**Hand-squeezed caulking gun for quart cartridges**

**Who needs it, and why**
- Builders and roofers who seal long joints and now change small cartridges all day.
- They work on ladders, with one hand free, and often have no knife with them.

**What it must take**
- Quart cartridges: body 66 mm across and 310 to 316 mm long, hollow piston 62 mm across inside, nozzle up to 20 mm across at its root.

**What it must do**
- Push the piston with 1,000 N, for stiff sealant in the cold.
- Need no more than 150 N from the fingers at that thrust.
- Advance the piston by at least 6 mm at a full squeeze.
- Push at least 280 mm into the cartridge.
- Let the thumb of the holding hand take the pressure off.
- Cut nozzle tips up to 10 mm across.
- Pierce the foil up to 120 mm behind the nozzle's tip, through a 5 mm opening.

**Limits**
- Fits a carton of 500 x 90 x 210 mm, ready to use.
- Weighs 1.0 kg at most, empty.
- Lasts for 1,000 cartridges.
- Lives outdoors and in vans, in rain and wet sealant.

**Business**
- 200,000 a year.
- Factory cost up to EUR 5, for a shelf price near EUR 20.

**Our works**
- We are a sheet-metal pressing shop, with no foundry and no plastics moulding.
- Our spot welders join two sheets only if the thicker is at most three times the thinner.

## Design

## From 1,000 N at the piston to the fingers

I size the load path for 1,200 N, a fifth over the brief. Four fingers cover about 80 mm, so on a trigger reaching 155 mm from its pivot they pull at about 115 mm. With 150 N there, the arm that pushes the rod may be 150 x 115 / 1,000 = 17 mm long, before friction.

I take an arm of 10.5 to 11.2 mm and a swing of 41 degrees. The fingers then need 1,000 x 11.2 / 115 = 97 N, which leaves 53 N for friction and springs. The price is 82 mm of finger travel.

## Choices of layout

| Question | Taken | Weighed against it | Why that loses |
|---|---|---|---|
| Barrel | Half tube, 0.9 mm sheet, 0.25 kg | Full tube of the same sheet | 0.49 kg, and it loads only from the end, through a removable cap |
| | | Three 6 mm tie rods | Save only 0.03 kg, and have six ends to fasten |
| Feed | Plain round rod, gripped by a cocking plate | Toothed rod and pawl | At 3 mm pitch, a 7.9 mm stroke gives two teeth, just 6 mm; over 100 teeth to cut; the second hand must turn the rod to release it |
| Handle | Pressed channel, 1.5 mm steel | Aluminium casting, 3 mm walls | A third lighter, but bought in, and it can't be welded to the barrel |
| Cutter | An edge of the trigger | Separate hinged blade | More pieces for the same cut |

The cost aim settles the last three: round bar, our own presses, and no extra pieces.

## Room for the cartridge

A front yoke and a rear cup close the half tube, 327.5 mm apart inside. The longest cartridge leaves 11.5 mm, and the drawn-back thrust disc takes 10 mm of that. The cup is 24 mm deep, so it still holds the tail of a 310 mm cartridge by 4.5 mm. The yoke's rim is cut back above the cradle, and its 22 mm slot is open upward, so the nozzle drops in.

The yoke takes the whole thrust on a flat face cut by that slot. It is 2.5 mm thick, with a ring bead. The cradle must be at least a third of that, 0.83 mm, to be welded to it; hence 0.9 mm.

## Gripping a plain rod

The trigger's nose pushes the drive plate 20 to 21 mm above the rod's axis. The plate cocks by about 2.5 degrees until opposite edges of its 8.2 mm hole bite the 8 mm rod.

- **Grip.** The bite points lie √(8.2² + 4.5² − 8²) = 4.85 mm apart along the rod. The friction needed is 4.85 / (2 x 20) = 0.12. A 6 mm plate would need 0.16, too near what dry steel gives.
- **Strength.** Beside the hole, 10.2 mm of width is left. The nominal stress is 1,200 x 21 / (10.2 x 4.5² / 6) = 730 MPa, against a yield near 1,450 MPa at 50 HRC. A 3 mm plate would see 1,650 MPa. So the plate is 4.5 mm thick.
- **Advance.** The nose moves 7.9 mm and cocking uses 0.9 mm, so the rod advances 7.0 mm.

The drive spring sits above the rod, so that the plate goes back square and leaves the rod behind. A tongue from the cup keeps the spring captive.

The rod is 8 mm thick because it is a strut 317 mm long when extended. Pinned at both ends, it buckles at about 4,100 N; a 6 mm rod would buckle at 1,300 N, with almost no margin. The release plate's grip also bends it between its guide holes, to about 1,200 x 21 x 66 / 79 / 50 = 420 MPa; its temper must keep the yield above that.

## Holding pressure, and letting it go

A second plate bears on the handle's back, 21 mm above the axis, and locks the rod against moving back. The release spring keeps it cocked with about 22 N. Its tab leaves through a window in the handle's back. With no load, the thumb needs about 22 x 21 / 61 = 8 N to start it.

## One trigger, three jobs

The nose drives the plate, the web seats the release spring, and the left wall's rear edge shears the nozzle in an 11 mm hole in the handle. The trigger has 0.3 mm of play a side before coating, so the edge runs close to the wall. A lug in the handle's right wall stops the trigger before the fingers meet the grip.

## Materials and processes at 200,000 a year

| Piece | Material | Process | What that asks of the shape |
|---|---|---|---|
| Cradle | S355, 0.9 mm | Press, trim, brush cut edges | No more than a half circle; shallow ribs |
| Front yoke | S355, 2.5 mm | Draw, restrike, trim, pierce | Inside corner of one thickness; slot cut last |
| Rear cup | S355, 2 mm | Pierce, lance, draw, trim | Hole and tongue in the flat back |
| Handle | S355, 1.5 mm | Press, trim, pierce, lance | One thickness; a side cam for the lug |
| Trigger | S355, 1.5 mm | Press in two hits, case-harden head except where it is to bend, coat, grind edge | Large radii where the web turns |
| Drive plate | C45, 4.5 mm | Stamp, shave hole, harden | Wide webs beside the hole |
| Release plate | C45, 4 mm | Stamp and bend, shave hole, harden | Bends clear of the hole |
| Rod | C45 | Thread, bend, quench, temper | Formed soft; left softer than the plates, so that they bite |
| Thrust disc | S355, 2 mm | Draw, trim, pierce | Sloped wall |
| Puncture pin | C10C wire | Bend, grind | Eye radius near one wire thickness |
| Two rivets | C10C | Cold head | Modest heads |
| Two springs | Spring steel | Coil | One winding for both: 9 working coils and 2 end coils |

S355 stands for the cold-rolled pressing sheet HC380LA. The cradle's cut edges are brushed before it is welded, as hands load cartridges over them. Welded frame and trigger are powder coated. The pivot rivet is painted, and the plates, rod, disc, pin and its rivet are zinc plated. The hardened plates must be baked after plating, lest hydrogen crack them. The M6 lock nut (ISO 7040) and M6 wave washer (DIN 137) are bought.

## Order of assembly

1. Spot weld handle, cup, cradle and yoke; coat the frame.
2. Thread the release plate's tab through its window, and put the drive spring on its tongue.
3. Insert the trigger and set the pivot rivet.
4. Add the release spring from below and the drive plate from above.
5. Lay the disc in the cradle, feed the rod from behind, and tighten the nut through the yoke's slot.
6. Rivet on the puncture pin with its washer.

## Check against the brief

| Target | Verdict |
|---|---|
| Cartridge 66 x 310 to 316 mm, nozzle 20 mm | Met: bore 68 mm, 327.5 mm long inside, slot 22 mm; a 330 mm cartridge does not load |
| 280 mm of push | Met: 310 mm into the shortest cartridge |
| 1,000 N thrust | To be tested; rod and drive plate are sized for 1,200 N, but yoke, cup, trigger and welds have yet to be worked out |
| 150 N at the fingers | To be tested; 97 N before friction and springs |
| 6 mm a squeeze | Met: 7.0 mm |
| Thumb release | To be tested; hard under pressure: an estimated 53 to 83 N with 480 N held, at a friction of 0.15 to 0.2, and about twice that with 1,000 N held. Instructions, still to be written and packed with each gun, must therefore tell the user to squeeze the trigger, press the tab and then let the trigger go: the drive plate takes the thrust meanwhile, and the thumb works only against the release spring |
| Cut 10 mm tips | Hole 11 mm; cutting force to be tested |
| Pierce 120 mm deep | Met: the 3.5 mm pin reaches 139 mm past the yoke |
| Carton 500 x 90 x 210 mm | Met: 449 x 75 x 187 mm |
| 1.0 kg | Missed: 1.09 kg |
| 1,000 cartridges | To be tested; about 44,000 squeezes, against an estimated million for the drive plate at full thrust. The release plate sees more, 1,200 x 21 / (10.1 x 4² / 6) = 940 MPa, and its life is still to be worked out |
| Rain and sealant | To be tested; the ground cutter edge is bare and the springs are only blackened, so both need rust protection, not yet chosen |
| EUR 5, 200,000 a year | Not costed, nor is the capacity of our presses and welders reckoned; both are due before release; served by pressed sheet, plain rod and few pieces |

Weak spots, each open until its change, sum or test is done:
- The excess mass is in the thick yoke, cup, cradle and drive plate, which carry the thrust. To lose 0.09 kg, the handle and cup need thinner sheet and the cradle needs openings along its bottom; what each can spare at 1,200 N has to be worked out.
- The cradle's ribs run out to its edges. Their ends reach an estimated 470 MPa, over the sheet's yield, in very small spots. The ribs must fade out below the edges.
- The plates have no margin on a rod oiled to a friction under 0.12. Oil the nose, not the rod. How far nose and heel can be raised, to grip at less friction, must be weighed against the plates' strength.
- The plates mark the softer rod. How hard it must be to slide and grip for 1,000 cartridges is to be settled by test.
- A hard squeeze on a blocked nozzle can overload the gun. The trigger must bend before the rod, welds or yoke give way, and do so above its pivot, where a hard squeeze against the lug can't bend it; at what thrust above 1,200 N has to be worked out and tested, and it costs the user the gun, as the trigger is riveted in.

I have yet to put the new trigger and the lighter handle, cup and cradle into the model that follows. I won't release the gun until all four are in.

design.py (build123d, millimetres) builds the pieces and their assembly, and ends with product, the parts list, where each made piece names the folder of its shop programs. Its other words: bodies: what moves as one, the first standing still; joins: how the copies of a body hold; joints: a tree, each at 0 in the pose drawn; after: joints that move first; holds_by: the pair that keeps a setting, or hand, or load; stops: copies that meet at the end of a range; followers: pushed along until they touch; springs: their two ends; order: each copy with the way it comes from, and how far; show: about six seconds of the product at work; stands: false if it is held, hung or bolted down; set: formed after fitting; yearly: how many are made in a year; spec: the ratings, loads, sizes and flows of such a product; turn: leaves its place by turning.

FILE: design.py
"""Half-barrel caulking gun for quart cartridges, with a friction drive."""
from math import acos, atan2, cos, degrees, hypot, pi, radians, sin, tan

from build123d import *


# x runs back from the rear cup's outer face, z up from the rod's axis.
AXIS_HEIGHT = 150
RUN_OUT = 15  # how far a press form runs on past the trimmed edge

# Cradle
BORE, BARREL_LENGTH = 68, 332  # for the quart cartridge, 66 across and 310 to 316 long, whose tail stays in the rear cup
CRADLE_T = 0.9  # thick enough to be spot welded to the yoke
RIB_COUNT, RIB_FIRST, RIB_PITCH = 4, 55, 75
RIB_HEIGHT, RIB_CREST, RIB_ROOT = 0.8, 4, 3
NOTCH_WIDTH = 9  # round the pin rivet's set head

# Rear cup and front yoke
CUP_T, CUP_CORNER, CUP_DEPTH = 2, 5, 24
TONGUE_WIDTH, TONGUE_LENGTH, TONGUE_BEND = 7, 14, 3  # runs inside the drive spring and keeps it captive
YOKE_T, YOKE_CORNER, STEP_ROOT, STEP_CORNER = 2.5, 5, 4, 1
YOKE_DEPTH, YOKE_STEP, YOKE_HORN = 15, 10, 3  # the rim below the cradle's edge, above it, and at the top
NOZZLE_SLOT = 22  # for the quart cartridge's nozzle
BEAD_R, BEAD_HEIGHT, BEAD_CREST, BEAD_ROOT = 20, 3, 6.5, 3  # leaves a flat seat for the cartridge's rim
CRADLE_R = BORE / 2 + CRADLE_T
CUP_R, YOKE_R = CRADLE_R + CUP_T, CRADLE_R + YOKE_T
CRADLE_LENGTH = BARREL_LENGTH - CUP_CORNER - YOKE_CORNER
CRADLE_X = -CUP_CORNER - CRADLE_LENGTH / 2

# Handle
HANDLE_T, HANDLE_WIDTH, BACK_X = 1.5, 22, 79
HOUSING_TOP, HOUSING_BOTTOM, HOUSING_CORNER = 27, -27, 3.5
SQUARE_TO, ROUND_FROM = -34, -60  # between these the back widens and changes from square to round
GRIP_WIDTH, GRIP_CORNER, GRIP_R, GRIP_SWEEP = 25, 10.5, 350, 18
TOP_EDGE, TOP_BLEND = [(0, 23), (18, HOUSING_TOP), (66, HOUSING_TOP), (80, 23)], 20
GRIP_EDGE = [(22, HOUSING_BOTTOM), (30, -27.5), (38, -30.5), (49, -44), (53, -60), (61, -99), (67.5, -126), (74.5, -140), (82, -146.5), (91, -AXIS_HEIGHT)]
CUTTER_X, CUTTER_Z, CUTTER_D = 50.5, -19.5, 11
FLANGE_R, FLANGE_SPAN, FLANGE_BEND = 32, 56, 2.25  # weld flanges
WINDOW_Z, WINDOW_WIDTH, WINDOW_HEIGHT, WINDOW_CORNER = -23.5, 14, 17, 1
LUG_X, LUG_Z, LUG_LENGTH, LUG_BEND = 59.6, -25, 8, 2.25  # in the right wall: stops the trigger before the fingers meet the grip

# Trigger, about its pivot
PIVOT_X, PIVOT_Z, SQUEEZE = 41, 10, 41
TRIGGER_T, SIDE_PLAY, HEAD_CORNER = 1.5, 0.3, 4.5
NOSE_AHEAD, NOSE_ABOVE, NOSE_R, NOSE_SWEEP = 11, 10.5, 15, 55  # keeps its height on the drive plate through the stroke
WEB_LEAN, KNEE_R = 15, 20  # the release spring's seat leans against the swing
SLANT, SHOULDER_R, REST_ANGLE = 33, 12, 45  # the shoulder rests on the cup's corner at this angle
BLADE_SLOPE, BLADE_R, BLADE_SWEEP, BLADE_CORNER = 73, 195, 29, 8.5
BLADE_EDGE = [(-89, -126), (-79, -125.5), (-63, -111), (-49, -90.5), (-37.5, -69.5), (-29.5, -59), (-18, -48.5)]
EDGE_BOTTOM, EDGE_TOP, COAT_ROOM = -35, -19, 0.1  # the straight rear edge, upright against the lug at full squeeze
BEVEL_FROM, BEVEL_ANGLE = -32, 45  # the cutter stays inside the housing
HEAD_EDGE, HEAD_BLEND = [(7, -12), (7, 10), (-1, 18), (-8, 22)], 6
SLOT_Z, SLOT_LENGTH, SLOT_WIDTH = -7, 16, 9  # rod opening
TRIGGER_WIDTH = HANDLE_WIDTH - 2 * (HANDLE_T + SIDE_PLAY)
EDGE_START, BEVEL_START, EDGE_END = (Vector(LUG_X - COAT_ROOM - PIVOT_X, z).rotate(Axis.Z, -SQUEEZE) for z in (EDGE_BOTTOM, BEVEL_FROM, EDGE_TOP))

# Rod and thrust disc
ROD_D, HOOK_X, HOOK_TIP_X, HOOK_DROP, HOOK_R = 8, 110, 84, 56.5, 12
GUIDE_HOLE, DISC_HOLE = 8.5, 6.2
DISC_D = 55  # enters the quart cartridge's piston, 62 across
DISC_T, DISH_DEPTH, DISH_SEAT_R, DISH_RIM_R, DISH_BEND = 2, 8, 9, 17.5, 4
STUD_D, STUD_LENGTH = 6, 10  # M6
NUT_FLATS, NUT_HEX, NUT_HEIGHT, NUT_COLLAR = 10, 5.2, 7, 9  # ISO 7040 M6
SEAT_X = -BARREL_LENGTH + YOKE_T + DISH_DEPTH + DISC_T  # the disc's back, with its rim against the yoke
ROD_TRAVEL = -CUP_T - SEAT_X

# Drive plate and release plate, about their holes
PLATE_WIDTH, PLATE_CORNER = TRIGGER_WIDTH, 3
DRIVE_T, DRIVE_HOLE, DRIVE_TOP, DRIVE_BOTTOM = 4.5, 8.2, 30, -9  # the hole is shaved
RELEASE_T, RELEASE_BEND, TAB_WIDTH, TAB_LENGTH, PRESS_TAB = 4, 7.5, 13, 13.5, 6.8
CRANK_ANGLE, CRANK_LENGTH = 63, 9
RELEASE_HOLE, FLAT_ABOVE, FLAT_BELOW = 8.3, 11.5, 12.5  # the hole is shaved
HEEL_ANGLE, HEEL_LENGTH = 70, 5
HEEL_WIDTH = HANDLE_WIDTH - 2 * HOUSING_CORNER  # bears close to both walls
BOSS_HALF, BOSS_TAPER = 5, 9
DRIVE_X = PIVOT_X - NOSE_AHEAD - DRIVE_T
MID_R = RELEASE_BEND + RELEASE_T / 2

# Springs, both coiled alike
SPRING_WIRE, SPRING_OD, SPRING_COILS, SPRING_FREE = 1.2, 12, 9, 42
SPRING_Z = 13.5  # the drive spring lies above the rod, so that the plate goes back square and leaves the rod behind
WEB_SEAT_X = 34.5  # the release spring sits in the round corners of the trigger's web

# Shoulder rivets and puncture pin
DOME_D, DOME_HEIGHT = 9, 2.5
FLAT_HEAD_D, FLAT_HEAD_HEIGHT, RIVET_EDGE = 14, 1.8, 0.6
RIVET_D, RIVET_HOLE, PIVOT_HOLE = 6, 6.3, 6.4
TAIL_D, TAIL_HOLE, SET_D, SET_HEIGHT = 4, 4.3, 6.5, 1
PIN_FROM_FRONT, PIN_D, PIN_REACH, POINT_ANGLE = 8.5, 3.5, 151, 30
EYE_R, EYE_NECK, EYE_WRAP = 4.9, 60, 275
WASHER_BORE, WASHER_D, WASHER_T, WASHER_GAP = 6.4, 12, 0.5, 0.7  # DIN 137 M6, 1.6 high when free
PIN_X = PIN_FROM_FRONT - BARREL_LENGTH
NECK_X = 2 * EYE_R * sin(radians(EYE_NECK))
PIVOT_SHOULDER = HANDLE_WIDTH - HANDLE_T  # bears on the right wall, so that setting doesn't pinch the trigger
PIN_SHOULDER = PIN_D + WASHER_GAP
PIN_GRIP = YOKE_T + 0.15  # the set head bears on the rim's curve


def polar(length, angle):
    return Vector(length * cos(radians(angle)), length * sin(radians(angle)))


def bite_angle(hole, thickness):
    """How far a pierced plate cocks before its hole grips the rod."""
    return degrees(acos(ROD_D / hypot(hole, thickness)) - atan2(thickness, hole))


BITE, COCK = bite_angle(DRIVE_HOLE, DRIVE_T), bite_angle(RELEASE_HOLE, RELEASE_T)
HEEL = Vector(MID_R, FLAT_ABOVE) + polar(RELEASE_BEND, 180 - HEEL_ANGLE) + polar(HEEL_LENGTH, 90 - HEEL_ANGLE)
RELEASE_X = BACK_X - HANDLE_T - HEEL.rotate(Axis.Z, COCK).X  # the heel bears inside the handle's back
RELEASE_SEAT_X = RELEASE_X - RELEASE_T / 2 / cos(radians(COCK)) - SPRING_OD / 2 * tan(radians(COCK))
NOSE = Vector(NOSE_R - NOSE_AHEAD, NOSE_ABOVE)
NOSE_SQUEEZED = NOSE.rotate(Axis.Z, SQUEEZE)
STROKE = NOSE.X - NOSE_SQUEEZED.X
ADVANCE = STROKE - (PIVOT_Z + NOSE_SQUEEZED.Y) * tan(radians(BITE))  # of the rod, at one squeeze


# A pressed piece is its form at inset 0, less its form at an inset of one thickness.
def cradle_form(inset):
    with BuildPart() as form:
        with BuildSketch() as half:
            with Locations((RUN_OUT, 0)):
                Rectangle(BARREL_LENGTH + 2 * RUN_OUT, CRADLE_R - inset, align=(Align.MAX, Align.MIN))
            with Locations([(-RIB_FIRST - i * RIB_PITCH, CRADLE_R + RIB_HEIGHT - RIB_CREST) for i in range(RIB_COUNT)]):
                Circle(RIB_CREST - inset)
            fillet(half.vertices().group_by(Axis.Y)[1].sort_by(Axis.X)[1:-1], RIB_ROOT + inset)
        revolve(axis=Axis.X, revolution_arc=-180)
        extrude(form.faces().sort_by(Axis.Z)[-1], amount=RUN_OUT)
    return form.part


def make_cradle():
    with BuildPart() as cradle:
        add(cradle_form(0))
        add(cradle_form(CRADLE_T), mode=Mode.SUBTRACT)
        with BuildSketch():
            with Locations((CRADLE_X, 0)):
                Rectangle(CRADLE_LENGTH, 3 * CUP_R)
            SlotCenterPoint((-BARREL_LENGTH, 0), (PIN_X, 0), NOTCH_WIDTH, mode=Mode.SUBTRACT)
        extrude(amount=-2 * CUP_R, mode=Mode.INTERSECT)
    return cradle.part


def rear_cup_form(inset):
    with BuildPart() as form:
        with BuildSketch(Plane.YZ.offset(-inset)):
            Circle(CUP_R - inset)
        extrude(amount=-CUP_DEPTH - RUN_OUT)
        fillet(form.edges().sort_by(Axis.X)[-1], CUP_CORNER - inset)
    return form.part


def lance(piece, root, out, width, thickness, bend, height):
    """Cuts a tab free above its root, and turns it out until it stands so high."""
    mid = bend + thickness / 2
    across = Plane(root, x_dir=(0, 0, 1), z_dir=Vector(0, 0, 1).cross(Vector(out)))
    with BuildPart() as lanced:
        add(piece)
        with BuildSketch(across):
            Rectangle(mid * pi / 2 + height - bend, thickness, align=(Align.MIN, Align.CENTER))
        extrude(amount=width / 2, both=True, mode=Mode.SUBTRACT)
        with BuildSketch(across):
            with BuildLine():
                curl = JernArc((0, 0), (1, 0), mid, 90)
                if height > bend:
                    Line(curl @ 1, curl @ 1 + (0, height - bend))
            trace(line_width=thickness)
        extrude(amount=width / 2, both=True)
    return lanced.part


def plain_cup():
    with BuildPart() as cup:
        add(rear_cup_form(0))
        add(rear_cup_form(CUP_T), mode=Mode.SUBTRACT)
        split(bisect_by=Plane.YZ.offset(-CUP_DEPTH))
        with Locations(Plane.YZ):
            Hole(GUIDE_HOLE / 2)
    return cup.part


def make_rear_cup():
    return lance(plain_cup(), (-CUP_T / 2, 0, SPRING_Z - TONGUE_BEND), (1, 0, 0), TONGUE_WIDTH, CUP_T, TONGUE_BEND, TONGUE_LENGTH)


def yoke_form(inset):
    with BuildPart() as form:
        with BuildSketch() as half:
            with Locations((inset, 0)):
                Rectangle(YOKE_DEPTH + RUN_OUT, YOKE_R - inset, align=Align.MIN)
            with Locations((BEAD_CREST - BEAD_HEIGHT, BEAD_R)):
                Circle(BEAD_CREST - inset)
            fillet(half.vertices().group_by(Axis.X)[0].sort_by(Axis.Y)[1:-1], BEAD_ROOT + inset)
            fillet(half.vertices().group_by(Axis.Y)[-1].sort_by(Axis.X)[0], YOKE_CORNER - inset)
        revolve(axis=Axis.X)
    return form.part


def make_front_yoke():
    with BuildPart() as yoke:
        add(yoke_form(0))
        add(yoke_form(YOKE_T), mode=Mode.SUBTRACT)
        with BuildSketch(Plane.XZ) as side:
            rim = YOKE_R + 1
            Polygon((-RUN_OUT, -rim), (YOKE_DEPTH, -rim), (YOKE_DEPTH, 0), (YOKE_STEP, 0), (YOKE_HORN, rim), (-RUN_OUT, rim), align=None)
            root, corner = side.vertices().group_by(Axis.Y)[1].sort_by(Axis.X)
            fillet(root, STEP_ROOT)
            fillet(corner, STEP_CORNER)
        extrude(amount=rim, both=True, mode=Mode.INTERSECT)
        with BuildSketch(Plane.YZ):
            SlotCenterPoint((0, YOKE_R), (0, 0), NOZZLE_SLOT)
        extrude(amount=YOKE_DEPTH, both=True, mode=Mode.SUBTRACT)
        with Locations((PIN_FROM_FRONT, 0, -YOKE_R)):
            Hole(TAIL_HOLE / 2, depth=2 * YOKE_T)
    return yoke.part


def channel(spine, sizes, depth, inset):
    """A channel whose web follows the spine; sizes: its width and corner radius at each joint of the spine."""
    def section(edge, u, width, corner):
        with BuildSketch(Plane(edge @ u, x_dir=(0, 1, 0), z_dir=-(edge % u))) as web:
            with Locations((0, -inset)):
                Rectangle(width - 2 * inset, depth - inset, align=(Align.CENTER, Align.MAX))
            fillet(web.vertices().group_by(Axis.Y)[-1], corner - inset)
        return web.sketch.face()

    with BuildPart() as form:
        for edge, start, end in zip(spine, sizes, sizes[1:]):
            if start == end:
                sweep(section(edge, 0, *start), edge)
            else:
                loft([section(edge, 0, *start), section(edge, 1, *end)], ruled=True)
    return form.part


def handle_spine():
    """The middle of the handle's back, from the grip's tip upward."""
    with BuildLine():
        grip = CenterArc((BACK_X + GRIP_R, ROUND_FROM), GRIP_R, 180 + GRIP_SWEEP, -GRIP_SWEEP)
        blend = Line(grip @ 1, (BACK_X, SQUARE_TO))
        housing = Line(blend @ 1, (BACK_X, HOUSING_TOP + RUN_OUT))
    return [Plane.XZ * line.edge() for line in (grip, blend, housing)]


def handle_form(inset):
    with BuildPart() as form:
        add(channel(handle_spine(), [(GRIP_WIDTH, GRIP_CORNER)] * 2 + [(HANDLE_WIDTH, HOUSING_CORNER)] * 2, BACK_X + RUN_OUT, inset))
        with BuildSketch(Plane.XY.offset(HOUSING_TOP + RUN_OUT)) as flanges:
            with Locations((HANDLE_T - inset, 0)):
                Rectangle(RUN_OUT + HANDLE_T - inset, FLANGE_SPAN + 2 * RUN_OUT, align=(Align.MAX, Align.CENTER))
            Rectangle(RUN_OUT, HANDLE_WIDTH - 2 * inset)
            fillet(flanges.vertices().group_by(Axis.X)[1].sort_by(Axis.Y)[1:3], FLANGE_BEND + inset)
        extrude(amount=HOUSING_BOTTOM - HOUSING_TOP - 2 * RUN_OUT)
    return form.part


def handle_outline():
    with BuildSketch(Plane.XZ) as side:
        with BuildLine():
            FilletPolyline(TOP_EDGE, radius=TOP_BLEND)
            Polyline(TOP_EDGE[0], (0, HOUSING_BOTTOM), GRIP_EDGE[0])
            Spline(GRIP_EDGE)
            Polyline(GRIP_EDGE[-1], (HOOK_X, -AXIS_HEIGHT), (HOOK_X, 0), TOP_EDGE[-1])
        make_face()
    return side.sketch


def plain_handle():
    with BuildPart() as handle:
        add(handle_form(0))
        add(handle_form(HANDLE_T), mode=Mode.SUBTRACT)
        extrude(handle_outline(), amount=FLANGE_SPAN / 2, both=True, mode=Mode.INTERSECT)
        with BuildSketch(Plane.YZ):  # the flanges stay within the cup's flat back
            Circle(FLANGE_R + RUN_OUT)
            Circle(FLANGE_R, mode=Mode.SUBTRACT)
        extrude(amount=HANDLE_T + FLANGE_BEND, mode=Mode.SUBTRACT)
        with BuildSketch(Plane.YZ.offset(BACK_X)):
            Circle(GUIDE_HOLE / 2)
            with Locations((0, WINDOW_Z)):
                RectangleRounded(WINDOW_WIDTH, WINDOW_HEIGHT, WINDOW_CORNER)
        extrude(amount=-HOUSING_CORNER, mode=Mode.SUBTRACT)
        with BuildSketch(Plane.XZ):  # left wall
            with Locations((PIVOT_X, PIVOT_Z)):
                Circle(RIVET_HOLE / 2)
            with Locations((CUTTER_X, CUTTER_Z)):
                Circle(CUTTER_D / 2)
        extrude(amount=HANDLE_WIDTH, mode=Mode.SUBTRACT)
        with BuildSketch(Plane.XZ):  # right wall
            with Locations((PIVOT_X, PIVOT_Z)):
                Circle(TAIL_HOLE / 2)
        extrude(amount=-HANDLE_WIDTH, mode=Mode.SUBTRACT)
    return handle.part


def make_handle():
    root = (LUG_X + LUG_LENGTH / 2, (HANDLE_WIDTH - HANDLE_T) / 2, LUG_Z)
    return lance(plain_handle(), root, (0, -1, 0), LUG_LENGTH, HANDLE_T, LUG_BEND, LUG_BEND)


def trigger_spine():
    """The middle of the trigger's front, from the nose downward."""
    cup_corner = Vector(-CUP_CORNER - PIVOT_X, CUP_CORNER - CUP_R - PIVOT_Z)
    foot = cup_corner + polar(CUP_CORNER + SHOULDER_R, -REST_ANGLE) + polar(SHOULDER_R, 90 + SLANT)
    web = Axis((-NOSE_AHEAD, DRIVE_BOTTOM - PIVOT_Z, 0), polar(1, 90 - WEB_LEAN))  # the drive plate rests square on the nose and on this
    with BuildLine():
        nose = CenterArc(NOSE, NOSE_R, 180 - NOSE_SWEEP, NOSE_SWEEP + WEB_LEAN)
        lip = Line(nose @ 0 - (nose % 0) * RUN_OUT, nose @ 0)
        hollow, knee = web.intersect(Axis(nose @ 1, nose % 1)), web.intersect(Axis(foot, polar(1, SLANT)))
        head = FilletPolyline(nose @ 1, hollow, knee, foot, radius=KNEE_R)
        shoulder = JernArc(foot, polar(-1, SLANT), SHOULDER_R, BLADE_SLOPE - SLANT)
        blade = JernArc(shoulder @ 1, shoulder % 1, BLADE_R, -BLADE_SWEEP)
    return [Plane.XZ * edge for edge in (lip.edge(), nose.edge(), *head.wire().order_edges(), shoulder.edge(), blade.edge())]


def trigger_form(inset):
    spine, depth = trigger_spine(), BLADE_CORNER + 0.5
    behind = [[Plane.XZ.to_local_coords(edge @ u + (edge % u).rotate(Axis.Y, -90) * depth) for u in (0, 0.5, 1)] for edge in spine]
    first, last = behind[0][0], behind[-1][-1]
    with BuildPart() as form:
        add(channel(spine, [(TRIGGER_WIDTH, HEAD_CORNER)] * 7 + [(TRIGGER_WIDTH, BLADE_CORNER)] * 3, depth, inset))
        with BuildSketch(Plane.XZ):  # the flat walls behind it
            with BuildLine():
                for edge, points in zip(spine, behind):
                    if edge.geom_type == GeomType.LINE:
                        Line(points[::2])
                    else:
                        ThreePointArc(points)
                Polyline(first, (2 * RUN_OUT, first.Y), (2 * RUN_OUT, last.Y), last)
            make_face()
        extrude(amount=TRIGGER_WIDTH / 2 - inset, both=True)
    return form.part


def trigger_outline():
    with BuildSketch(Plane.XZ) as side:
        with BuildLine():
            Spline(*BLADE_EDGE, EDGE_START)
            FilletPolyline(EDGE_START, EDGE_END, *HEAD_EDGE, radius=HEAD_BLEND)
            Polyline(HEAD_EDGE[-1], (BLADE_EDGE[0][0], HEAD_EDGE[-1][1]), BLADE_EDGE[0])
        make_face()
    return side.sketch


def make_trigger():
    with BuildPart() as trigger:
        add(trigger_form(0))
        add(trigger_form(TRIGGER_T), mode=Mode.SUBTRACT)
        extrude(trigger_outline(), amount=TRIGGER_WIDTH, both=True, mode=Mode.INTERSECT)
        with Locations(Plane.XZ):
            Hole(PIVOT_HOLE / 2)
        with BuildSketch(Plane.YZ):
            with Locations((0, SLOT_Z)):
                SlotOverall(SLOT_LENGTH, SLOT_WIDTH, rotation=90)
        extrude(amount=-2 * NOSE_AHEAD, mode=Mode.SUBTRACT)
        start, end = (Vector(p.X, -TRIGGER_WIDTH / 2, p.Y) for p in (BEVEL_START, EDGE_END))
        with BuildSketch(Plane(start, x_dir=(0, 1, 0), z_dir=end - start)):  # the bevel lies inside, so the cut presses the edge to the handle's wall
            run = TRIGGER_T / tan(radians(BEVEL_ANGLE))
            Polygon((-TRIGGER_T, -run), (TRIGGER_T, -run), (TRIGGER_T, run), align=None)
        extrude(amount=2 * RUN_OUT, mode=Mode.SUBTRACT)
    return trigger.part


def make_rod():
    with BuildPart() as rod:
        with BuildLine(Plane.XZ):
            FilletPolyline((SEAT_X, 0), (HOOK_X, 0), (HOOK_X, -HOOK_DROP), (HOOK_TIP_X, -HOOK_DROP), radius=HOOK_R)
        with BuildSketch(Plane.YZ.offset(SEAT_X)):
            Circle(ROD_D / 2)
        sweep()
        with BuildSketch(Plane.YZ.offset(SEAT_X)):  # the shoulder behind this stud pushes the disc
            Circle(STUD_D / 2)
        extrude(amount=-STUD_LENGTH)
    return rod.part


def disc_form(inset):
    shift = inset * tan(atan2(DISH_DEPTH, DISH_RIM_R - DISH_SEAT_R) / 2)
    rim, floor = DISC_D / 2 + RUN_OUT, -DISH_DEPTH - RUN_OUT
    with BuildPart() as form:
        with BuildSketch() as half:
            Polygon((-inset, 0), (-inset, DISH_SEAT_R - shift), (-DISH_DEPTH - inset, DISH_RIM_R - shift), (-DISH_DEPTH - inset, rim), (floor, rim), (floor, 0), align=None)
            fillet(half.vertices().sort_by(Axis.Y)[2], DISH_BEND + DISC_T - inset)
            fillet(half.vertices().sort_by(Axis.Y)[-3], DISH_BEND + inset)
        revolve(axis=Axis.X)
    return form.part


def make_thrust_disc():
    with BuildPart() as disc:
        add(disc_form(0))
        add(disc_form(DISC_T), mode=Mode.SUBTRACT)
        with BuildSketch(Plane.YZ):
            Circle(DISC_D / 2)
            Circle(DISC_HOLE / 2, mode=Mode.SUBTRACT)
        extrude(amount=-RUN_OUT, mode=Mode.INTERSECT)
    return disc.part


def make_drive_plate():
    with BuildPart() as plate:
        with BuildSketch(Plane.YZ):
            with Locations((0, (DRIVE_TOP + DRIVE_BOTTOM) / 2)):
                RectangleRounded(PLATE_WIDTH, DRIVE_TOP - DRIVE_BOTTOM, PLATE_CORNER)
            Circle(DRIVE_HOLE / 2, mode=Mode.SUBTRACT)
        extrude(amount=DRIVE_T)
    return plate.part

def make_release_plate():
    with BuildPart() as plate:
        with BuildSketch(Plane.XZ):
            with BuildLine():
                flat = Line((0, FLAT_ABOVE), (0, -FLAT_BELOW))
                heel = JernArc(flat @ 0, (0, 1), MID_R, -HEEL_ANGLE)
                Line(heel @ 1, heel @ 1 + (heel % 1) * HEEL_LENGTH)
                out = JernArc(flat @ 1, (0, -1), MID_R, CRANK_ANGLE)
                crank = Line(out @ 1, out @ 1 + (out % 1) * CRANK_LENGTH)
                down = JernArc(crank @ 1, crank % 1, MID_R, -CRANK_ANGLE)
                tab = Line(down @ 1, down @ 1 + (down % 1) * TAB_LENGTH)
            trace(line_width=RELEASE_T)
        extrude(amount=PLATE_WIDTH, both=True)
        with BuildSketch(Plane.YZ) as outline:  # wider round the hole
            side = [(TAB_WIDTH / 2, (tab @ 1).Y), (TAB_WIDTH / 2, -BOSS_TAPER), (PLATE_WIDTH / 2, -BOSS_HALF),
                    (PLATE_WIDTH / 2, BOSS_HALF), (HEEL_WIDTH / 2, BOSS_TAPER), (HEEL_WIDTH / 2, HEEL.Y + RUN_OUT)]
            Polygon(*side, *[(-y, z) for y, z in reversed(side)], align=None)
            fillet(outline.vertices(), PLATE_CORNER)
            Circle(RELEASE_HOLE / 2, mode=Mode.SUBTRACT)
        extrude(amount=2 * RUN_OUT, both=True, mode=Mode.INTERSECT)
    return plate.part


def coil(length):
    with BuildPart() as spring:
        with BuildSketch():
            Circle(SPRING_OD / 2)
            Circle(SPRING_OD / 2 - SPRING_WIRE, mode=Mode.SUBTRACT)
        extrude(amount=length)
    return spring.part


def make_drive_spring():
    return coil(DRIVE_X)


def make_release_spring():
    return coil(RELEASE_SEAT_X - WEB_SEAT_X)


def rivet_shank(shoulder, grip):
    """Shoulder, tail and set head, down from the head's seat."""
    with BuildPart() as shank:
        for diameter, top, length in ((RIVET_D, 0, shoulder), (TAIL_D, shoulder, grip), (SET_D, shoulder + grip, SET_HEIGHT)):
            with BuildSketch(Plane.XY.offset(-top)):
                Circle(diameter / 2)
            extrude(amount=-length)
        fillet(shank.edges().sort_by(Axis.Z)[0], RIVET_EDGE)
    return shank.part


def make_pivot_rivet():
    with BuildPart() as rivet:
        with BuildSketch(Plane.XZ):
            with BuildLine():
                TangentArc((0, DOME_HEIGHT), (DOME_D / 2, 0), tangent=(1, 0))
                Polyline((DOME_D / 2, 0), (0, 0), (0, DOME_HEIGHT))
            make_face()
        revolve(axis=Axis.Z)
        add(rivet_shank(PIVOT_SHOULDER, HANDLE_T))
    return rivet.part


def make_pin_rivet():
    with BuildPart() as rivet:
        with BuildSketch():
            Circle(FLAT_HEAD_D / 2)
        extrude(amount=FLAT_HEAD_HEIGHT)
        fillet(rivet.edges().sort_by(Axis.Z)[-1], RIVET_EDGE)
        add(rivet_shank(PIN_SHOULDER, PIN_GRIP))
    return rivet.part


def make_puncture_pin():
    with BuildPart() as pin:
        with BuildLine():
            shank = Line((PIN_REACH, 0), (NECK_X, 0))
            neck = JernArc(shank @ 1, shank % 1, EYE_R, EYE_NECK)
            JernArc(neck @ 1, neck % 1, EYE_R, -EYE_WRAP)
        with BuildSketch(Plane.YZ.offset(PIN_REACH)):
            Circle(PIN_D / 2)
        sweep()
        split(bisect_by=Plane((PIN_REACH, 0, PIN_D / 2), z_dir=(-sin(radians(POINT_ANGLE)), 0, cos(radians(POINT_ANGLE)))))
    return pin.part


def make_lock_nut():
    with BuildPart() as nut:
        with BuildSketch():
            RegularPolygon(NUT_FLATS / 2, 6, major_radius=False)
        extrude(amount=NUT_HEX)
        with BuildSketch():
            Circle(NUT_COLLAR / 2)
        extrude(amount=NUT_HEIGHT)
        Hole(STUD_D / 2)
    return nut.part


def make_wave_washer():
    with BuildPart() as washer:  # its waves fill the gap under the rivet's head; drawn flat
        with BuildSketch():
            Circle(WASHER_D / 2)
            Circle(WASHER_BORE / 2, mode=Mode.SUBTRACT)
        extrude(amount=WASHER_T)
    return washer.part


def on_gun(x, z, y=0):
    return [x, y, AXIS_HEIGHT + z]


if __name__ == "__main__":
    assembly = Compound(children=[
        Location(on_gun(0, 0)) * make_rear_cup(),  # Rear cup-1
        Location(on_gun(0, 0)) * make_handle(),  # Handle-1
        Location(on_gun(0, 0)) * make_cradle(),  # Cradle-1
        Location(on_gun(-BARREL_LENGTH, 0)) * make_front_yoke(),  # Front yoke-1
        Location(on_gun(PIVOT_X, PIVOT_Z)) * make_trigger(),  # Trigger-1
        Location(on_gun(PIVOT_X, PIVOT_Z, -HANDLE_WIDTH / 2), (90, 0, 0)) * make_pivot_rivet(),  # Pivot rivet-1
        Location(on_gun(DRIVE_X, 0)) * make_drive_plate(),  # Drive plate-1
        Location(on_gun(0, SPRING_Z), (0, 90, 0)) * make_drive_spring(),  # Drive spring-1
        Location(on_gun(RELEASE_X, 0), (0, -COCK, 0)) * make_release_plate(),  # Release plate-1
        Location(on_gun(WEB_SEAT_X, 0), (0, 90, 0)) * make_release_spring(),  # Release spring-1
        Location(on_gun(0, 0)) * make_rod(),  # Rod-1
        Location(on_gun(SEAT_X, 0)) * make_thrust_disc(),  # Thrust disc-1
        Location(on_gun(SEAT_X - DISC_T, 0), (0, -90, 0)) * make_lock_nut(),  # Lock nut-1
        Location(on_gun(PIN_X, -YOKE_R - PIN_D / 2)) * make_puncture_pin(),  # Puncture pin-1
        Location(on_gun(PIN_X, -YOKE_R - PIN_D - WASHER_T)) * make_wave_washer(),  # Wave washer-1
        Location(on_gun(PIN_X, -YOKE_R - PIN_SHOULDER), (180, 0, 0)) * make_pin_rivet(),  # Pin rivet-1
    ])

BLUE, PLATED = "#3a6fb5 paint", "zinc steel"
SHEET = "structural steel S355"
THRUST, DRAWN_BACK, TAKE_UP = 1200, 200, 7
product = {
    "name": "Half-barrel caulking gun",
    "yearly": 200000,
    "stands": False,
    "pieces": {
        "Rear cup": {"folder": "rear_cup", "material": SHEET, "finish": BLUE},
        "Handle": {"folder": "handle", "material": SHEET, "finish": BLUE},
        "Cradle": {"folder": "cradle", "material": SHEET, "finish": BLUE},
        "Front yoke": {"folder": "front_yoke", "material": SHEET, "finish": BLUE},
        "Trigger": {"folder": "trigger", "material": SHEET, "finish": BLUE},
        "Pivot rivet": {"folder": "pivot_rivet", "material": "cold-heading steel C10C", "finish": BLUE, "set": True},
        "Drive plate": {"folder": "drive_plate", "material": "steel C45", "finish": PLATED},
        "Drive spring": {"folder": "drive_spring", "material": "spring steel", "finish": "blackened steel"},
        "Release plate": {"folder": "release_plate", "material": "steel C45", "finish": PLATED},
        "Release spring": {"folder": "release_spring", "material": "spring steel", "finish": "blackened steel"},
        "Rod": {"folder": "rod", "material": "steel C45", "finish": PLATED},
        "Thrust disc": {"folder": "thrust_disc", "material": SHEET, "finish": PLATED},
        "Lock nut": {"bought": "ISO7040 M6", "finish": PLATED},
        "Puncture pin": {"folder": "puncture_pin", "material": "cold-heading steel C10C", "finish": PLATED},
        "Wave washer": {"bought": "DIN137 M6"},
        "Pin rivet": {"folder": "pin_rivet", "material": "cold-heading steel C10C", "finish": PLATED, "set": True},
    },
    "bodies": {
        "frame": ["Rear cup-1", "Handle-1", "Cradle-1", "Front yoke-1", "Pivot rivet-1", "Wave washer-1", "Pin rivet-1"],
        "trigger": ["Trigger-1"],
        "drive plate": ["Drive plate-1", "Drive spring-1"],  # only the spring's rear end goes with the plate
        "release plate": ["Release plate-1"],
        "plunger": ["Rod-1", "Thrust disc-1", "Lock nut-1"],
        "pin": ["Puncture pin-1"],
    },
    "joins": [
        ["Handle-1", "Rear cup-1", "weld"],  # three spot welds through each flange, 19 apart and 3 mm from its bend
        ["Cradle-1", "Rear cup-1", "weld"],  # two rows of six spot welds through the lap
        ["Front yoke-1", "Cradle-1", "weld"],  # six spot welds through the lap
        ["Pivot rivet-1", "Handle-1", "stake"],
        ["Pin rivet-1", "Front yoke-1", "stake"],
    ],
    "joints": [
        {"name": "squeeze", "type": "hinge", "on": "frame", "moves": "trigger", "at": on_gun(PIVOT_X, PIVOT_Z), "axis": [0, -1, 0], "range": [0, SQUEEZE]},
        # Both plates ride on the rod and cock on it; their joints are set on the frame
        {"name": "feed", "type": "turn-slide", "on": "frame", "moves": "drive plate", "at": on_gun(DRIVE_X + DRIVE_T / 2, 0), "axis": [-1, 0, 0], "about": [0, -1, 0],
         "range": {"slide": [0, STROKE], "turn": [0, BITE]}},
        {"name": "release", "type": "turn-slide", "on": "frame", "moves": "release plate", "at": on_gun(RELEASE_X, 0), "axis": [-1, 0, 0], "about": [0, 1, 0],
         "range": {"slide": [0, HEEL.Y * tan(radians(PRESS_TAB))], "turn": [0, PRESS_TAB]}},
        {"name": "rod", "type": "turn-slide", "on": "frame", "moves": "plunger", "at": on_gun(0, 0), "axis": [1, 0, 0], "range": {"slide": [0, ROD_TRAVEL]},
         "after": {"release.turn": COCK}, "holds_by": ["Release plate-1", "Rod-1"]},  # the release spring keeps the plate cocked
        {"name": "swing", "type": "hinge", "on": "frame", "moves": "pin", "at": on_gun(PIN_X, -YOKE_R), "axis": [0, 0, -1], "holds_by": ["Wave washer-1", "Puncture pin-1"]},
    ],
    "stops": [
        {"joint": "squeeze", "at": 0, "between": ["Trigger-1", "Rear cup-1"]},
        {"joint": "squeeze", "at": SQUEEZE, "between": ["Trigger-1", "Handle-1"]},
        {"joint": "feed.turn", "at": BITE, "between": ["Drive plate-1", "Rod-1"]},
        {"joint": "release.turn", "at": 0, "between": ["Release plate-1", "Rod-1"]},
        {"joint": "release.turn", "at": PRESS_TAB, "between": ["Release plate-1", "Handle-1"]},
        {"joint": "rod.slide", "at": 0, "between": ["Thrust disc-1", "Front yoke-1"]},
        {"joint": "rod.slide", "at": ROD_TRAVEL, "between": ["Thrust disc-1", "Rear cup-1"]},
    ],
    "followers": [
        {"joint": "feed.slide", "between": ["Drive plate-1", "Trigger-1"], "toward": -1},
        {"joint": "release.slide", "between": ["Release plate-1", "Handle-1"], "toward": -1},
    ],
    "springs": [
        {"copy": "Drive spring-1", "from": ["frame", on_gun(0, SPRING_Z)], "to": ["drive plate", on_gun(DRIVE_X, SPRING_Z)]},
        {"copy": "Release spring-1", "from": ["trigger", on_gun(WEB_SEAT_X, 0)], "to": ["release plate", on_gun(RELEASE_SEAT_X, 0)]},
    ],
    "order": [
        {"put": ["Rear cup-1"]},
        {"put": ["Handle-1"], "from": [1, 0, 0], "travel": 20},
        {"put": ["Cradle-1"], "from": [-1, 0, 0], "travel": 30},
        {"put": ["Front yoke-1"], "from": [-1, 0, 0], "travel": 25},
        {"put": ["Release plate-1"], "turn": {"at": on_gun(BACK_X, WINDOW_Z), "axis": [0, -1, 0], "angle": 28}, "path": [[-32, 0, 15], [0, 0, 70]]},
        {"put": ["Drive spring-1"], "path": [[TONGUE_LENGTH + 1, 0, 0], [0, 0, 35]]},
        {"put": ["Trigger-1"], "from": [0, 0, -1], "travel": 190},
        {"put": ["Pivot rivet-1"], "from": [0, -1, 0], "travel": 55},
        {"put": ["Release spring-1"], "from": [0, 0, -1], "travel": 160},
        {"put": ["Drive plate-1"], "from": [0, 0, 1], "travel": 55},
        {"put": ["Thrust disc-1"], "path": [[20, 0, 0], [0, 0, 70]]},
        {"put": ["Rod-1"], "from": [1, 0, 0], "travel": 440},
        {"put": ["Lock nut-1"], "from": [-1, 0, 0], "travel": 30},
        {"put": ["Puncture pin-1"], "from": [0, 0, -1], "travel": 20},
        {"put": ["Wave washer-1"], "from": [0, 0, -1], "travel": 20},
        {"put": ["Pin rivet-1"], "from": [0, 0, -1], "travel": 20},
    ],
    "show": [
        {"move": {"swing": 180}, "seconds": 0.7},
        {"move": {"swing": 0, "release.turn": COCK}, "seconds": 0.6},
        {"move": {"rod.slide": DRAWN_BACK}, "seconds": 1.1},
        {"move": {"release.turn": 0}, "seconds": 0.3},
        *[step for n in (1, 2, 3) for step in (
            {"move": {"squeeze": TAKE_UP, "feed.turn": BITE}, "seconds": 0.2},
            {"move": {"squeeze": SQUEEZE, "rod.slide": DRAWN_BACK - n * ADVANCE}, "seconds": 0.6},
            {"move": {"squeeze": 0, "feed.turn": 0}, "seconds": 0.4})],
    ],
    "spec": {
        "size": [449, 75, 187],
        "work": [{"drive": "squeeze", "by": "hand", "out": "feed.slide", "travel": round(ADVANCE, 1), "newtons": THRUST}],
        "loads": [
            {"on": "Front yoke-1", "newtons": THRUST, "way": [-1, 0, 0]},
            {"on": "Thrust disc-1", "newtons": THRUST, "way": [1, 0, 0], "at": on_gun(SEAT_X - DISC_T, 0)},
            {"joint": "squeeze", "newtons": 175},
        ],
    },
}
